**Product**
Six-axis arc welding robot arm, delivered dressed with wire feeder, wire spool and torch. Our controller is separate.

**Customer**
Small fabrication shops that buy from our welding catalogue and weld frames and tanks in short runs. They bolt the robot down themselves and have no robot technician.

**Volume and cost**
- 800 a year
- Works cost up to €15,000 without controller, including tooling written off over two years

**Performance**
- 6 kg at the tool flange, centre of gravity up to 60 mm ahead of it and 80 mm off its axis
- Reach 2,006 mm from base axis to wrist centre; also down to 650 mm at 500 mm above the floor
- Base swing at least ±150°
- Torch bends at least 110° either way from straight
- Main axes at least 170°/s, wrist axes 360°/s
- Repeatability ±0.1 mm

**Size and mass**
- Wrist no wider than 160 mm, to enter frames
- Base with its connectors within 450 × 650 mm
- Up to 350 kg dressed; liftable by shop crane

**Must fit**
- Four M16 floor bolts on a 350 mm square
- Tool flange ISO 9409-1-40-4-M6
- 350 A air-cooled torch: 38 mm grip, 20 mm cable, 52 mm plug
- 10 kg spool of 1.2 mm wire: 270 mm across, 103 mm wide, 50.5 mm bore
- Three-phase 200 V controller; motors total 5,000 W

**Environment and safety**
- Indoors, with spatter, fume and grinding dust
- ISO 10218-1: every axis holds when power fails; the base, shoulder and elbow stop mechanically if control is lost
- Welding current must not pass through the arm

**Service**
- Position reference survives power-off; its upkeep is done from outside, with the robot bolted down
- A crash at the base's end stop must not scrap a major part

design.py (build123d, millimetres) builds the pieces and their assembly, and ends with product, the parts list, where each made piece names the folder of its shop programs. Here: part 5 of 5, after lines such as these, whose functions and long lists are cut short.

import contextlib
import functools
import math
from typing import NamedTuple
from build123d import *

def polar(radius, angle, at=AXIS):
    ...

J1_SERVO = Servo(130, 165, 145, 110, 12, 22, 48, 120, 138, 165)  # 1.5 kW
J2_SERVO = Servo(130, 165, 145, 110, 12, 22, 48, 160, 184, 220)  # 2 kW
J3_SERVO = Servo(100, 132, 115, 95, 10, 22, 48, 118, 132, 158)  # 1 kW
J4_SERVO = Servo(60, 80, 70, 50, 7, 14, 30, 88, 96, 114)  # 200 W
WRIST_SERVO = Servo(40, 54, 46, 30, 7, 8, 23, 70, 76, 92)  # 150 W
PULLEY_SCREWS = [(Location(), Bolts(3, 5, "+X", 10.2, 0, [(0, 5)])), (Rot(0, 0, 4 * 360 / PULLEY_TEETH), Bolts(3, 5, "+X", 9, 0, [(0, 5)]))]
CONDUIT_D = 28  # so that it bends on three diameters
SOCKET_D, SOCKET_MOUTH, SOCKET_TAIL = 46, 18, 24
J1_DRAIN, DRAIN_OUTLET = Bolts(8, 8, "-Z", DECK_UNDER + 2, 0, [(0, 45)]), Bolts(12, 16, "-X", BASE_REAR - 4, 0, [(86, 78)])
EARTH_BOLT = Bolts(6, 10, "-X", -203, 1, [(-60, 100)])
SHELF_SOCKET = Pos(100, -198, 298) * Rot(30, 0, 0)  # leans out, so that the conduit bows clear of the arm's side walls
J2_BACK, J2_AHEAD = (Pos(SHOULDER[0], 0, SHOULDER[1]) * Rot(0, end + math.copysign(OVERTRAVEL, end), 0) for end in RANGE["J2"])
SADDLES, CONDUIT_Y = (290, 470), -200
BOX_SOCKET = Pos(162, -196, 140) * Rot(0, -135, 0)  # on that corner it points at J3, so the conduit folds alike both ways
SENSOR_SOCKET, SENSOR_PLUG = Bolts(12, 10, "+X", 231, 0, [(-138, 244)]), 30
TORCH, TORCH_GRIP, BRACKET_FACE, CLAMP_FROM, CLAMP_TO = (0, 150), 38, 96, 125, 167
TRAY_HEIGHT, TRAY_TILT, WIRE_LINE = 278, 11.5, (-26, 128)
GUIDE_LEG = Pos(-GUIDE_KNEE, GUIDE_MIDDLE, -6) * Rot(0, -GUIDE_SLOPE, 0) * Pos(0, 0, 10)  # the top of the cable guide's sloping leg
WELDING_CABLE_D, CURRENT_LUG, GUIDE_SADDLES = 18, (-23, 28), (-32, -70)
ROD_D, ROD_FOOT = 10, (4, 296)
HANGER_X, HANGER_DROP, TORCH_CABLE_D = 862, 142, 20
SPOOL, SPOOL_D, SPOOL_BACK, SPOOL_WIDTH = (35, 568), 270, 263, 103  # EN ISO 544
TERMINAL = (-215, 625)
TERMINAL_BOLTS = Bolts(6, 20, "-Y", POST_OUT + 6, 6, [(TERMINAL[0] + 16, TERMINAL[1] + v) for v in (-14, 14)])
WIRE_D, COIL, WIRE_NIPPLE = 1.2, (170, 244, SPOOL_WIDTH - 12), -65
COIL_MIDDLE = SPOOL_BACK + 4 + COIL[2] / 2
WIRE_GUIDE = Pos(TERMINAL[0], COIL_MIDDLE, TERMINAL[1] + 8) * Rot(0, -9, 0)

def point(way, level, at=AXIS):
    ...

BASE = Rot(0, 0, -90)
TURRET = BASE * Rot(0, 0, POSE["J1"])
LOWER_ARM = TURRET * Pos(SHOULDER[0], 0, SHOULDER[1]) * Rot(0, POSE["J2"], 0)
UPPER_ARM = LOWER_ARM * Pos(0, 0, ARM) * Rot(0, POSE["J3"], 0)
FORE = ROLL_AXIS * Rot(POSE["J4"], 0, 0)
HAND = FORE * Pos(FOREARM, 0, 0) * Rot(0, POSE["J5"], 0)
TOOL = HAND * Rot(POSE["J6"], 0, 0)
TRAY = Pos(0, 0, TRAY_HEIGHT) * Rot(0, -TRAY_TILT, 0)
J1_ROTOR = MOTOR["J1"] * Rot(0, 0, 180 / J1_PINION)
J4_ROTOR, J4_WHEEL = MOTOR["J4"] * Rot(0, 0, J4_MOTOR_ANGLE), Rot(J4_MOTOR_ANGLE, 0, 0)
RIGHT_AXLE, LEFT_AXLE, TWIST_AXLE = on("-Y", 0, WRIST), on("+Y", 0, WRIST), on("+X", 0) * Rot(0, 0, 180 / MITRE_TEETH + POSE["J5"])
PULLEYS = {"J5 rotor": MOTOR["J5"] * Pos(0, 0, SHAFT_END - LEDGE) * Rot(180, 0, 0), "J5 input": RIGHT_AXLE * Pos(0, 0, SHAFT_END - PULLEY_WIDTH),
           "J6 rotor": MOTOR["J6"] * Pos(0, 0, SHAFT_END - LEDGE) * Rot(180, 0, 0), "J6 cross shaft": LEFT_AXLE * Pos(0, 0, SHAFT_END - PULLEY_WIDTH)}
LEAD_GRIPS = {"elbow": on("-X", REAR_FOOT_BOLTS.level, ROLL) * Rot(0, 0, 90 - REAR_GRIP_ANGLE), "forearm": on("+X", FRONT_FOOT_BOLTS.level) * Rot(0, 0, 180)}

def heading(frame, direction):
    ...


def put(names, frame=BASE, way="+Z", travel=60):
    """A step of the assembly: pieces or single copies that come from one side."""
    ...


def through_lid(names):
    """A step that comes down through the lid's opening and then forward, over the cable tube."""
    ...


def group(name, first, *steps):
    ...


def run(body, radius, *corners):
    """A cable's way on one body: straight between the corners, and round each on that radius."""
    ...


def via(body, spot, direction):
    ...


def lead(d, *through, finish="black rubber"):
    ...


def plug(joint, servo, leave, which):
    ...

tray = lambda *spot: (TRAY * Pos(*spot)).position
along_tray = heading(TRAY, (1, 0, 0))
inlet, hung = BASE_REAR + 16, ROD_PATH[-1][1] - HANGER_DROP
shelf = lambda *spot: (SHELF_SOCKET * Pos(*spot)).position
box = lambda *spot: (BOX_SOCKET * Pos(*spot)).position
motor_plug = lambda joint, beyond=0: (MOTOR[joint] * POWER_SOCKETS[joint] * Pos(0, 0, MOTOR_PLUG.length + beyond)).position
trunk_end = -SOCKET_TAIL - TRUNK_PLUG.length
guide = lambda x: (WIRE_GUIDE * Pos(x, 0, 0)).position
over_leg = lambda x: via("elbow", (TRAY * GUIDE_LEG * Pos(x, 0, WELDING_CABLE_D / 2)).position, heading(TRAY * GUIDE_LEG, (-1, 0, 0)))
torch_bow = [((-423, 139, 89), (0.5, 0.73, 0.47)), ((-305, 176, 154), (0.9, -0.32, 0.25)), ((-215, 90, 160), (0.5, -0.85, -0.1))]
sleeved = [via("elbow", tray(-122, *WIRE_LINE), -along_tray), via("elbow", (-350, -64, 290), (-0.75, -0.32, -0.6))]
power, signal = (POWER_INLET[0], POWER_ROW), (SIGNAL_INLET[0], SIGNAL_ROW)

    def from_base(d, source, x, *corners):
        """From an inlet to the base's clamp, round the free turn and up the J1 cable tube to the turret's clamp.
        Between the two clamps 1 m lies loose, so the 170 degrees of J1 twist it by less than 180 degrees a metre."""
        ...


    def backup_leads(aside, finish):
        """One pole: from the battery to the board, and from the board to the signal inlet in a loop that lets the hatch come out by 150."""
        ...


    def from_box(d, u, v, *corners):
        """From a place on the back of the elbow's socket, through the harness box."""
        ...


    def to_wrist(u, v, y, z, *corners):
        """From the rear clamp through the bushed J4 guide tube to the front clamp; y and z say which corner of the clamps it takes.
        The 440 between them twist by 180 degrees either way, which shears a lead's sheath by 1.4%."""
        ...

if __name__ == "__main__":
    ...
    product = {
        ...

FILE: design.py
        # Supply. The controller's cabinet (3 x 200 V, 2.4 kVA) holds six servo amplifiers, the brake supply and the
        # two-channel stop circuit, whose contactors cut the amplifiers and drop all brakes. Its cables end at the inlets.
        #   Motor rails, 3 x 200 V from amplifiers 1 to 6 through the power inlet, rated / peak:
        #     J1 9 / 27 A on 40 A poles and a 10 mm lead (4 x 2 mm2 and a brake pair);
        #     J2 17 / 46 A on two 40 A poles a phase and a 12 mm lead (4 x 2.5 mm2 and a brake pair). At 0.56 N m/A its back EMF is 164 V at
        #       200 degrees a second; its 2 kW are the mean of a cycle, and a loaded swing at that speed takes 3.6 kW for under a second;
        #     J3 6 / 18 A (1 mm2) on 40 A poles and the harness sockets' 23 A poles;
        #     J4 1.6 / 5 A, J5 and J6 1.3 / 4 A (0.3 mm2) on 10 A and 7.5 A poles. J3 to J6 go by the 13 mm trunk, the conduit and their own leads.
        #   Brake rail, 24 V 3.5 A from the brake relays, on twelve 10 A poles and in each motor's power lead.
        #   Encoder rail, 5 V 1 A, and six serial pairs to the amplifiers' inputs, through the round inlet, the 10 mm trunk and the encoder leads.
        #   Backup rail, 3.6 V 0.3 mA from the battery through the backup board to the round inlet, where it joins the encoder leads.
        #   Feeder motor, 24 V 3.5 A, and gas valve, 24 V 0.2 A, from the welding supply by the round inlet, the 10 mm trunk and the feeder's lead.
        #   Shock sensor, 24 V 10 mA to a stop input, likewise to the sensor socket, and on by its own lead along the torch cable.
        #   Poles in use: power inlet 12 + 21 and earth, round inlet 30, harness sockets 4 + 50.
        #   Protective earth: from the power inlet to its own screw in the base, and as the fourth core of each power lead to the motor and its link.
        #   Welding current, 350 A: line terminal, 18 mm cable, feeder, torch cable, torch; back through the work.
        #   Gas: line terminal, 7 mm hose, valve, short hose, torch plug, torch cable, nozzle. All of that way lies in bought units
        "cables": [
            from_base(10, power, -13, (-13, 6, 286), motor_plug("J1", 37), motor_plug("J1")),
            from_base(6, signal, -8.5, (-8.5, -7, 244), (-20, -16, 280), (-20, -16, 322), (-20, 53, 348), plug("J1", J1_SERVO, 1, 1)),
            from_base(12, power, 12.5, (12.5, 6, 264), (81, 141, 300), motor_plug("J2", 46), motor_plug("J2")),
            from_base(6, signal, 8.5, (8.5, -7, 250), (52, 8, 256), (71, 137, 262), (71, 137, 410), (84, 182, 432), (136, 182, 436), (142, 214, 452), plug("J2", J2_SERVO, -1, 1)),
            from_base(13, power, -0.5, (-0.5, 6, 310), shelf(-8, 0, -108), shelf(-8, 0, trunk_end)),
            from_base(10, signal, 0, (0, -7, 284), shelf(8, -8, -114), shelf(8, -8, trunk_end)),
            lead(3.5, *run("base", 12, (inlet, -60, 46), (EARTH_BOLT.level - 2, -60, 46), (EARTH_BOLT.level - 2, -60, 82)), finish="green plastic"),  # protective earth
            *backup_leads(1.25, "red plastic"), *backup_leads(-1.25, "black plastic"),
            lead(8, *run("base", 30, (-20, 45, 44), (-225, 45, 44), point("X", -270, *DRAIN_OUTLET.points), point("X", DRAIN_OUTLET.level + DRAIN_OUTLET.length, *DRAIN_OUTLET.points)), finish="white plastic"),  # old grease from J1
            # Only the sockets and the two saddles hold the conduit. It bows out past each hub, with the length for the joint's whole range
            lead(CONDUIT_D, via("turret", shelf(0, 0, SOCKET_MOUTH), heading(SHELF_SOCKET, (0, 0, 1))), via("lower arm", (-36, -282, -22), (0.4, 0, 1)), via("lower arm", (4, -204, 170), (0, 0.25, 1)),
                 *run("lower arm", 0, (0, CONDUIT_Y, SADDLES[0] - 8), (0, CONDUIT_Y, SADDLES[1] + 8)), via("lower arm", (-48, CONDUIT_Y, 660), (0, 0, 1)),
                 via("elbow", (30, CONDUIT_Y, 44), (1, 0, 1.2)), via("elbow", box(0, 0, SOCKET_MOUTH), heading(BOX_SOCKET, (0, 0, -1)))),
            lead(7, *from_box(7, -12, 3, (159, -66, 127), (42, 23, 118), (42, 23, 56), (59, 23, 26), (59, 23, -61), (-14, 23, -61), plug("J3", J3_SERVO, 0, 0))),
            lead(5, *from_box(5, 12, 12, (148, -66, 134), (44, 32, 128), (44, 32, 56), (58, 32, 26), (58, 32, -61), (12, 32, -61), plug("J3", J3_SERVO, 0, 1))),
            lead(5, *from_box(5, 16, 0, (150, -80, 156), (112, -76, 156), plug("J4", J4_SERVO, -1, 0))),
            lead(4, *from_box(4, 8, 4, (156, -82, 168), (83, -82, 168), plug("J4", J4_SERVO, -1, 1))),
            to_wrist(-4, -16, 1, -1, (700, 2, -2), (738, 20, -24), plug("J5", WRIST_SERVO, -1, 0)),
            to_wrist(8, 12, 1, 1, (738, 2, 2), (742, 42, -16), plug("J5", WRIST_SERVO, -1, 1)),
            to_wrist(4, 8, -1, 1, (700, -2, 2), (740, -6, 28), (796, -6, 28), plug("J6", WRIST_SERVO, -1, 0)),
            to_wrist(-8, -8, -1, -1, (700, -2, -2), (740, -12, 24), (798, -12, 24), (802, -42, 16), plug("J6", WRIST_SERVO, -1, 1)),
            lead(6, *from_box(6, 0, -4, (166, -84, 176), (140, -80, 250), (146, -100, 316), tray(110, -72, 76), tray(110, -40, 76))),
            lead(3, *from_box(3, 0, -16, point("X", 200, *SENSOR_SOCKET.points), point("X", SENSOR_SOCKET.level - SENSOR_SOCKET.length, *SENSOR_SOCKET.points))),
            lead(5, *run("elbow", 18, point("X", SENSOR_SOCKET.level + SENSOR_PLUG, *SENSOR_SOCKET.points), point("X", 300, *SENSOR_SOCKET.points), tray(270, -90, 110), tray(270, -46, 128))),  # shock sensor
            # The torch cable is 1250 long; the wrist's ranges need 1200 from plug to torch on bends of R 100. It slides in the hanger's ring, and the
            # hanger swings after it. Only past J4 = 90 does the hanger stretch: by 160 with the wrist square and J4 at 180, and by 210, or 31.5 N, at most
            lead(TORCH_CABLE_D, via("elbow", tray(300, *WIRE_LINE), along_tray), via("elbow", (560, -104, 510), (0.96, 0.14, 0.23)),
                 *run("elbow", 0, (HANGER_X - 11, ROD_FOOT[0], hung), (HANGER_X + 11, ROD_FOOT[0], hung)), *[via("flange", *mark) for mark in torch_bow], via("flange", (-82, *TORCH), (1, 0, 0))),
            lead(5, via("elbow", tray(282, WIRE_LINE[0], WIRE_LINE[1] - 17), along_tray), via("elbow", (563, -104, 497), (0.96, 0.14, 0.23)), via("elbow", (HANGER_X, ROD_FOOT[0], hung - 22), (1, 0, 0)),
                 *[via("flange", Vector(spot) + aside, way) for (spot, way), aside in zip(torch_bow, ((11, -4, -6), (3, 0, -13), (-10, -5, -7)))],
                 via("flange", (-72, -17, TORCH[1]), (1, 0, 0))),  # the shock sensor's lead goes on along it
            lead(5, *run("elbow", 16, tray(103, 14, 96), tray(103, 40, 96), tray(103, 40, 138))),  # feeder motor
            lead(4, *run("elbow", 13, tray(103, 14, 78), tray(103, 32, 78), tray(103, 32, 58))),  # coil of the gas valve
            lead(7, via("elbow", tray(103, 50, 40), (0, 1, 0)), via("elbow", tray(131, 78, 38), heading(TRAY, (1, 0.1, -0.15))), via("elbow", tray(172, 72, 4), heading(TRAY, (0, -0.3, -1))),
                 via("elbow", tray(100, 62, -42), heading(TRAY, (-1, 0.25, -0.4))),
                 via("elbow", (-68, 110, 105), (-0.7, -1, 0)), via("elbow", (-150, -20, 100), (-1, -1, 0)), via("elbow", (-424, -192, -70), (-0.35, -0.47, -0.8)),
                 via("turret", (-374, -324, 1000), (0, -0.1, -1)), via("turret", (-285, -100, 604), (0.4, 1, -0.5)),
                 via("turret", (TERMINAL[0] - 10, TERMINAL_BOLTS.level, TERMINAL[1] - 4), (0, 1, 0))),  # gas to the valve
            lead(7, *run("elbow", 22, tray(166, 35, 34), tray(215, 35, 34), tray(215, 10, 70), tray(200, -14, 100))),
            # The welding cable leaves over its guide, and hangs free like the wire conduit. The conduit is 2300 long, of which the ranges of
            # J2 and J3 need 2200 on bends of R 140; the wire stays elastic down to R 133
            lead(WELDING_CABLE_D, via("elbow", tray(-96, *CURRENT_LUG), -along_tray), over_leg(GUIDE_SADDLES[0] + 6), over_leg(GUIDE_SADDLES[1] - 20),
                 via("elbow", (-320, -50, 100), (-0.57, -0.55, -0.6)), via("elbow", (-440, -195, -65), (-0.35, -0.47, -0.8)),
                 via("turret", (-390, -330, 1000), (0, -0.1, -1)), via("turret", (-300, -100, 600), (0.4, 1, -0.5)),
                 via("turret", (TERMINAL[0] - 24, TERMINAL_BOLTS.level, TERMINAL[1] - 14), (0, 1, 0))),
            lead(13, *sleeved, via("elbow", (-565, -235, -70), (-0.2, -0.4, -0.9)), via("turret", (-520, -353, 810), (0, 0.32, -0.95)),
                 via("turret", (-545, -208, 642), (-0.2, 0.9, -0.45)), via("turret", (-555, 90, 590), (0.28, 0.96, -0.03)),
                 via("turret", guide(WIRE_NIPPLE), heading(WIRE_GUIDE, (1, 0, 0))), finish="#2f86d8 plastic"),
            lead(17, *sleeved),  # the sleeve that keeps the conduit from kinking at the feeder
            lead(WIRE_D, *run("turret", 140, guide(WIRE_NIPPLE), guide(24), point("Y", COIL_MIDDLE, polar((COIL[1] + WIRE_D) / 2, 104, SPOOL))), finish="copper"),
        ],
        "order": [
            {"put": ["Base-1"]}, put("Cable tube", travel=120), put("Carrier dowel-1, Stop post, Deck O ring", travel=150), put("Stop screw", BASE, "-Y"),
            group("J1 drive", "J1 motor, J1 motor shaft", put("J1 pinion", TURRET, "-Z"), put("Key screw-1", TURRET * J1_ROTOR, "+X")),
            group("J1 reducer", "J1 case, J1 carrier, J1 input sleeve", put("J1 O ring"), put("Centre gear"), put("Centre gear screw")),
            group("turret", "Turret", put("J1 seal", TURRET, "-Z", 80), put("@J1 reducer", TURRET, "-Z", 80), put("J1 case screw", TURRET, "-Z", 90)),
            put("@turret", travel=160), put("J1 carrier screw", BASE, "-Z", 100),
            group("connector plate", "Connector plate", put("Inlet, Power inlet, Drain outlet", BASE, "-X"), put("Inlet screw", BASE, "-X"), put("Drain nut", BASE, "+X")),
            put("@connector plate", BASE, "-X"), put("Connector plate screw", BASE, "-X"), put("Earth lug", BASE, "-X", 130), put("Earth screw", BASE, "-X", 140),
            put("Tube bush-2, Drain elbow, Harness clamp-1", BASE, "-Z", 80), put("Base clamp screw", BASE, "-Z", 80),
            put("Base cover", BASE, "-Z"), put("Base cover screw", BASE, "-Z"),
            group("harness grip", "Harness bracket", put("Harness clamp-2", TURRET, "+Y"), put("Turret clamp screw", TURRET, "+Y")),
            through_lid("Tube bush-1"), through_lid("@harness grip"), put("Harness bracket screw", travel=200),
            put("J1 grease plug, Motor O ring-1", travel=200), put("@J1 drive", travel=250), put("J1 motor screw", travel=210),
            {"put": ["Motor plug-1"], "path": [heading(TURRET, move) for move in ((15, 0, 0), (0, 0, 130))]},
            group("J2 reducer", "J2 case, J2 carrier", put("J2 O ring", TURRET, "+Y")),
            put("@J2 reducer", TURRET, "-Y", 100), put("J2 case screw", TURRET, "-Y", 80), put("Buffer-1", TURRET * J2_BACK, "+X"), put("Buffer-2", TURRET * J2_AHEAD, "-X"),
            put("Grommet"), put("Shelf socket", TURRET * SHELF_SOCKET), put("Shelf socket screw", TURRET * SHELF_SOCKET),
            {"put": ["Trunk plug-1"], "path": [heading(TURRET * SHELF_SOCKET, (0, 0, -45)), heading(TURRET, (-20, 0, 0)), heading(TURRET, (0, -130, 0))]},
            group("lower arm", "Lower arm", put("Carrier dowel-2, Carrier dowel-3", TURRET, "+Y"), put("Buffer-3", LOWER_ARM, "+X"), put("Buffer-4", LOWER_ARM, "-X")),
            put("@lower arm", TURRET, "-Y"), put("J2 carrier screw", TURRET, "-Y", 150),
            group("J2 drive", "J2 motor, J2 motor shaft", put("J2 input gear", TURRET, "-Y"), put("Key screw-2", TURRET, "+X")),
            put("Motor O ring-2", TURRET, "+Y"), put("@J2 drive", TURRET, "+Y", 140), put("J2 motor screw, J2 grease plug", TURRET, "+Y", 240), put("Motor plug-2", TURRET, "-X", 30),
            group("J3 reducer", "J3 case, J3 carrier", put("J3 O ring", TURRET, "+Y")),
            group("elbow", "Elbow housing", put("@J3 reducer", TURRET, "-Y", 90), put("J3 case screw", TURRET, "-Y", 80), put("J4 seal", UPPER_ARM, "+X", 90),
                  put("J4 grease plug-1", TURRET, "-Y", 140), put("J4 grease plug-2", UPPER_ARM, "-Z"), put("Sensor socket", UPPER_ARM, "+X"),
                  put("Harness socket", UPPER_ARM * BOX_SOCKET), put("Box socket screw", UPPER_ARM * BOX_SOCKET)),
            put("@elbow", TURRET, "+Y"), put("J3 carrier screw", TURRET, "-Y", 150), put("J3 grease plug, J3 motor O ring", TURRET, "+Y", 130),
            group("J3 drive", "J3 motor, J3 motor shaft", put("J3 input gear", TURRET, "-Y"), put("Key screw-3", UPPER_ARM, "+X")),
            put("@J3 drive", TURRET, "+Y", 200), put("J3 motor screw", TURRET, "+Y", 190), put("Cap spacer", TURRET, "+Y"), put("Motor cap", TURRET, "+Y", 140), put("Motor cap screw", TURRET, "+Y"),
            group("J4 reducer", "J4 case, J4 output, J4 wave generator", put("J4 gear", UPPER_ARM, "-X"), put("J4 gear screw", UPPER_ARM, "-X")),
            group("roll hub", "Roll hub", put("Roll bearing outer, Roll bearing inner", UPPER_ARM, "-X"), put("Guide tube, Hub diamond pin-1", UPPER_ARM, "-X"), put("Hub diamond pin-2", UPPER_ARM, "+X"),
                  put("Roll hub O ring", UPPER_ARM, "-X", 100)),
            group("roll", "Roll cap", put("J4 case O ring", UPPER_ARM, "-X"), put("@J4 reducer", UPPER_ARM, "-X"), put("J4 case screw", UPPER_ARM, "-X", 80), put("@roll hub", UPPER_ARM, "+X", 130), put("Roll hub screw", UPPER_ARM, "+X")),
            put("Roll cap O ring", UPPER_ARM, "+X"), put("@roll", UPPER_ARM, "+X", 100), put("Roll cap screw", UPPER_ARM, "+X"),
            put("Guide bush", UPPER_ARM, "-X"),
            group("rear grip", "Lead bracket-1", put("Lead clamp-1", UPPER_ARM * LEAD_GRIPS["elbow"], "+Y"), put("Lead clamp screw-1, Lead clamp screw-2", UPPER_ARM * LEAD_GRIPS["elbow"], "+Y")),
            put("@rear grip", UPPER_ARM, "-X", 120), put("Lead bracket screw-1, Lead bracket screw-2", UPPER_ARM, "-X", 120),
            group("J4 drive", "J4 motor, J4 motor shaft", put("J4 pinion", UPPER_ARM, "+X"), put("Key screw-4", UPPER_ARM * J4_ROTOR, "+X")),
            put("Small O ring-1", UPPER_ARM, "-X"), put("@J4 drive", UPPER_ARM, "-X", 120), put("J4 motor screw", UPPER_ARM, "-X", 140),
            group("tube", "Forearm tube", put("Small dowel-1", FORE, "+X"), put("Forearm dowel", FORE, "-X"), put("Collar", FORE, "-X"), put("Tube screw", FORE, "-X", 100)),
            put("@tube", FORE, "+X"), put("Collar screw", FORE, "+X", 90),
            group("front grip", "Lead bracket-2", put("Lead clamp-2", FORE, "-Z"), put("Lead clamp screw-3, Lead clamp screw-4", FORE, "-Z")),
            put("@front grip", FORE, "+X"), put("Lead bracket screw-3, Lead bracket screw-4", FORE, "+X"), put("Fork", FORE, "+X"), put("Fork screw", FORE, "+X", 90),
            group("wrist", "Wrist body", put("Wrist dowel-1", FORE, "-Y"), put("J6 grease plug-1", HAND), put("J6 grease plug-2", HAND, "-Z")), put("@wrist", FORE, "+X", 120),
            group("J5 reducer", "J5 case, J5 output, J5 wave generator, J5 bearing outer, J5 bearing inner", put("J5 O ring", FORE, "+Y")),
            put("@J5 reducer", FORE, "-Y"), put("J5 case screw", FORE, "-Y"), put("J5 output screw", FORE, "+Y", 110),
            group("cross shaft", "Cross shaft", put("Shaft bearing outer-2, Shaft bearing inner-2", FORE, "-Y"), put("Shaft key-2", FORE, "+X")),
            group("trunnion", "Trunnion", put("Shaft bearing outer-1, Shaft bearing inner-1", FORE, "-Y"), put("Wrist bearing outer, Wrist bearing inner", FORE, "-Y"),
                  put("Cross shaft seal", FORE, "+Y"), put("@cross shaft", FORE, "+Y"), put("Shaft key-1", FORE, "+X"), put("Mitre gear-1", FORE, "-Y"),
                  put("Mitre screw-1", FORE * LEFT_AXLE, "+X"), put("Mitre screw-2", FORE * LEFT_AXLE, "+Y")),
            put("@trunnion", FORE, "+Y"), put("Trunnion screw", FORE, "+Y"),
            group("twist shaft", "Twist shaft", put("Shaft bearing outer-4, Shaft bearing inner-4", HAND, "-X"), put("Shaft key-4", HAND * TWIST_AXLE, "+X"),
                  put("J6 wave generator", HAND, "+X"), put("Shaft end washer", HAND, "+X"), put("Shaft end screw", HAND, "+X")),
            group("cartridge", "Cartridge", put("Shaft bearing outer-3, Shaft bearing inner-3", HAND, "-X"),
                  put("@twist shaft", HAND, "+X", 70), put("Shaft key-3", HAND * TWIST_AXLE, "+X"), put("Mitre gear-2", HAND, "-X"),
                  put("Mitre screw-3", HAND * TWIST_AXLE, "+X"), put("Mitre screw-4", HAND * TWIST_AXLE, "+Y")),
            put("@cartridge", HAND, "+X", 70), put("J6 O ring", HAND, "+X"), put("J6 case, J6 output", HAND, "+X"), put("J6 case screw", HAND, "+X"),
            put("Nose cap", HAND, "+X"), put("Nose cap screw", HAND, "+X"),
            group("flange", "Tool flange", put("Small diamond pin-1", HAND, "-X"), put("Small dowel-2", HAND, "+X")), put("@flange", HAND, "+X"), put("Flange screw", HAND, "+X"),
            group("J5 drive", "Wrist motor-1, Wrist motor shaft-1", put("Motor plate-1", FORE, "-Y"), put("J5 motor screw", FORE, "-Y")),
            group("J6 drive", "Wrist motor-2, Wrist motor shaft-2", put("Motor plate-2", FORE, "+Y"), put("J6 motor screw", FORE, "+Y")),
            put("@J5 drive", FORE, "-Y", 120), put("J5 plate screw", FORE, "-Y"), put("@J6 drive", FORE, "+Y", 120), put("J6 plate screw", FORE, "+Y"),
            put("Pulley-1, Pulley-2", FORE, "-Y"), put("Pulley-3, Pulley-4", FORE, "+Y"),
            *[put(f"Pulley screw-{2 * k + n + 1}", FORE * place * frame, "+X", 15) for k, place in enumerate(PULLEYS.values()) for n, (frame, _) in enumerate(PULLEY_SCREWS)],
            {"put": ["J5 belt-1"], "in_place": "threaded"}, {"put": ["J6 belt-1"], "in_place": "threaded"},  # over the flange, with the motor slid forward
            put("Fork cover-1", FORE, "+Y"), put("Left cover screw", FORE, "+Y"), put("Fork cover-2", FORE, "-Y"), put("Right cover screw", FORE, "-Y"),
            put("Conduit saddle", TURRET, "-Y", 80), put("Conduit saddle screw", TURRET, "-Y", 80),
            put("Arm cover, Box cover, Shelf cover", TURRET, "-Y"), put("Arm cover screw, Box cover screw, Shelf cover screw", TURRET, "-Y"),
            put("Turret lid"), put("Lid screw, Lifting eye-1, Lifting eye-2, Lifting eye-3"), put("Lifting eye-4", TURRET, "+Y"),
            group("battery hatch", "Battery hatch", put("Standoff, Battery", BASE, "+X"), put("Backup board", BASE, "+X"), put("Board screw, Battery screw", BASE, "+X")),
            put("@battery hatch", BASE, "-X"), put("Hatch screw", BASE, "-X"),
            group("feeder", "Feeder stand", put("Feeder tray", UPPER_ARM * TRAY), put("Feeder frame, Feeder rolls", UPPER_ARM * TRAY), put("Feeder screw", UPPER_ARM * TRAY, "-Z"),
                  put("Feeder motor, Feeder gear cover", TURRET, "+Y"), put("Gear cover screw", TURRET, "+Y"), put("Gear motor screw", TURRET, "-Y", 90), put("Gas valve", TURRET, "+Y"),
                  put("Cable guide", UPPER_ARM * TRAY, "+Z", 20), put("Cable guide screw", UPPER_ARM * TRAY),
                  put("Cable saddle", UPPER_ARM * TRAY * GUIDE_LEG), put("Cable saddle screw", UPPER_ARM * TRAY * GUIDE_LEG)),
            put("@feeder", UPPER_ARM * TRAY, "+Z", 180), put("Stand screw", TURRET, "-Y", 25),
            put("Rod holder", UPPER_ARM, "+X"), put("Rod holder screw", UPPER_ARM, "+Z", 40), put("Hanger rod", UPPER_ARM, "+X"), put("Rod screw, Rod cross screw", UPPER_ARM, "+Z", 30), put("Hanger", UPPER_ARM, "+X"),
            put("Torch plug", UPPER_ARM * TRAY, "+X"), group("insulator", "Insulator", put("Torch dowel-1, Torch dowel-2", TOOL, "+X")),
            put("@insulator", TOOL, "+X"), put("Torch bracket", TOOL, "+X"), put("Insulating bush", TOOL, "+X"), put("Tool washer", TOOL, "+X"), put("Tool screw", TOOL, "+X"),
            group("torch clamp", "Torch clamp", put("Torch dowel-3, Small diamond pin-2", TOOL, "-Z"), put("Torch dowel-4", TOOL, "+X")),
            put("@torch clamp", TOOL), put("Torch clamp screw", TOOL, "-Z", 30), put("Torch body, Torch neck, Torch nozzle", TOOL, "+X", 270), put("Pinch screw", TOOL),
            group("reel stand", "Spool plate", put("Spool post", TURRET, "-Y"), put("Spool plate screw", TURRET, "-Y"), put("Spool hood, Line terminal", TURRET, "+Y"),
                  put("Spindle", TURRET, "+Y", 130), put("Spindle screw, Terminal screw", TURRET, "-Y"), put("Cap pin", TURRET, "+Y")),
            put("@reel stand", TURRET, "+Y"), put("Post screw", TURRET, "+Y", 70), put("Spool, Wire coil", TURRET, "+Y", 130),
            put("Drag washer", TURRET, "+Y"), put("Spool cap", TURRET, "+Y"), put("Drag spring", TURRET, "+Y"), put("Spool knob", TURRET, "+Y"),
        ],
        "show": [
            {"move": {"J1": 14, "J2": 3, "J3": -3, "J6": 14}, "seconds": 1.4, "steady": True},
            {"move": {"J1": 35, "J2": -18, "J3": -14, "J4": 40, "J5": -55, "J6": -60}, "seconds": 1.1},
            {"move": {"J1": 70, "J2": 32, "J3": -38, "J4": -35, "J5": -10, "J6": 30}, "seconds": 1.2},
            {"move": {"J1": 55, "J2": 24, "J3": -26, "J4": -20, "J5": 0, "J6": -20}, "seconds": 1.2, "steady": True},
            {"move": {"J1": -102, "J2": -8, "J3": -12, "J4": 0, "J5": 10, "J6": 0}, "seconds": 1.6},
            {"move": {"J1": 0, "J2": 0, "J3": 0, "J4": 0, "J5": 0, "J6": 0}, "seconds": 1.2},
        ],
        "stands": False,
        "mounted": ["Base-1"],
        "spec": {"grams": 300000, "volts": 200, "watts": 5000, "mates": [["Base-1", "holes 350"], ["Tool flange-1", "PCD 40"]]},
    }
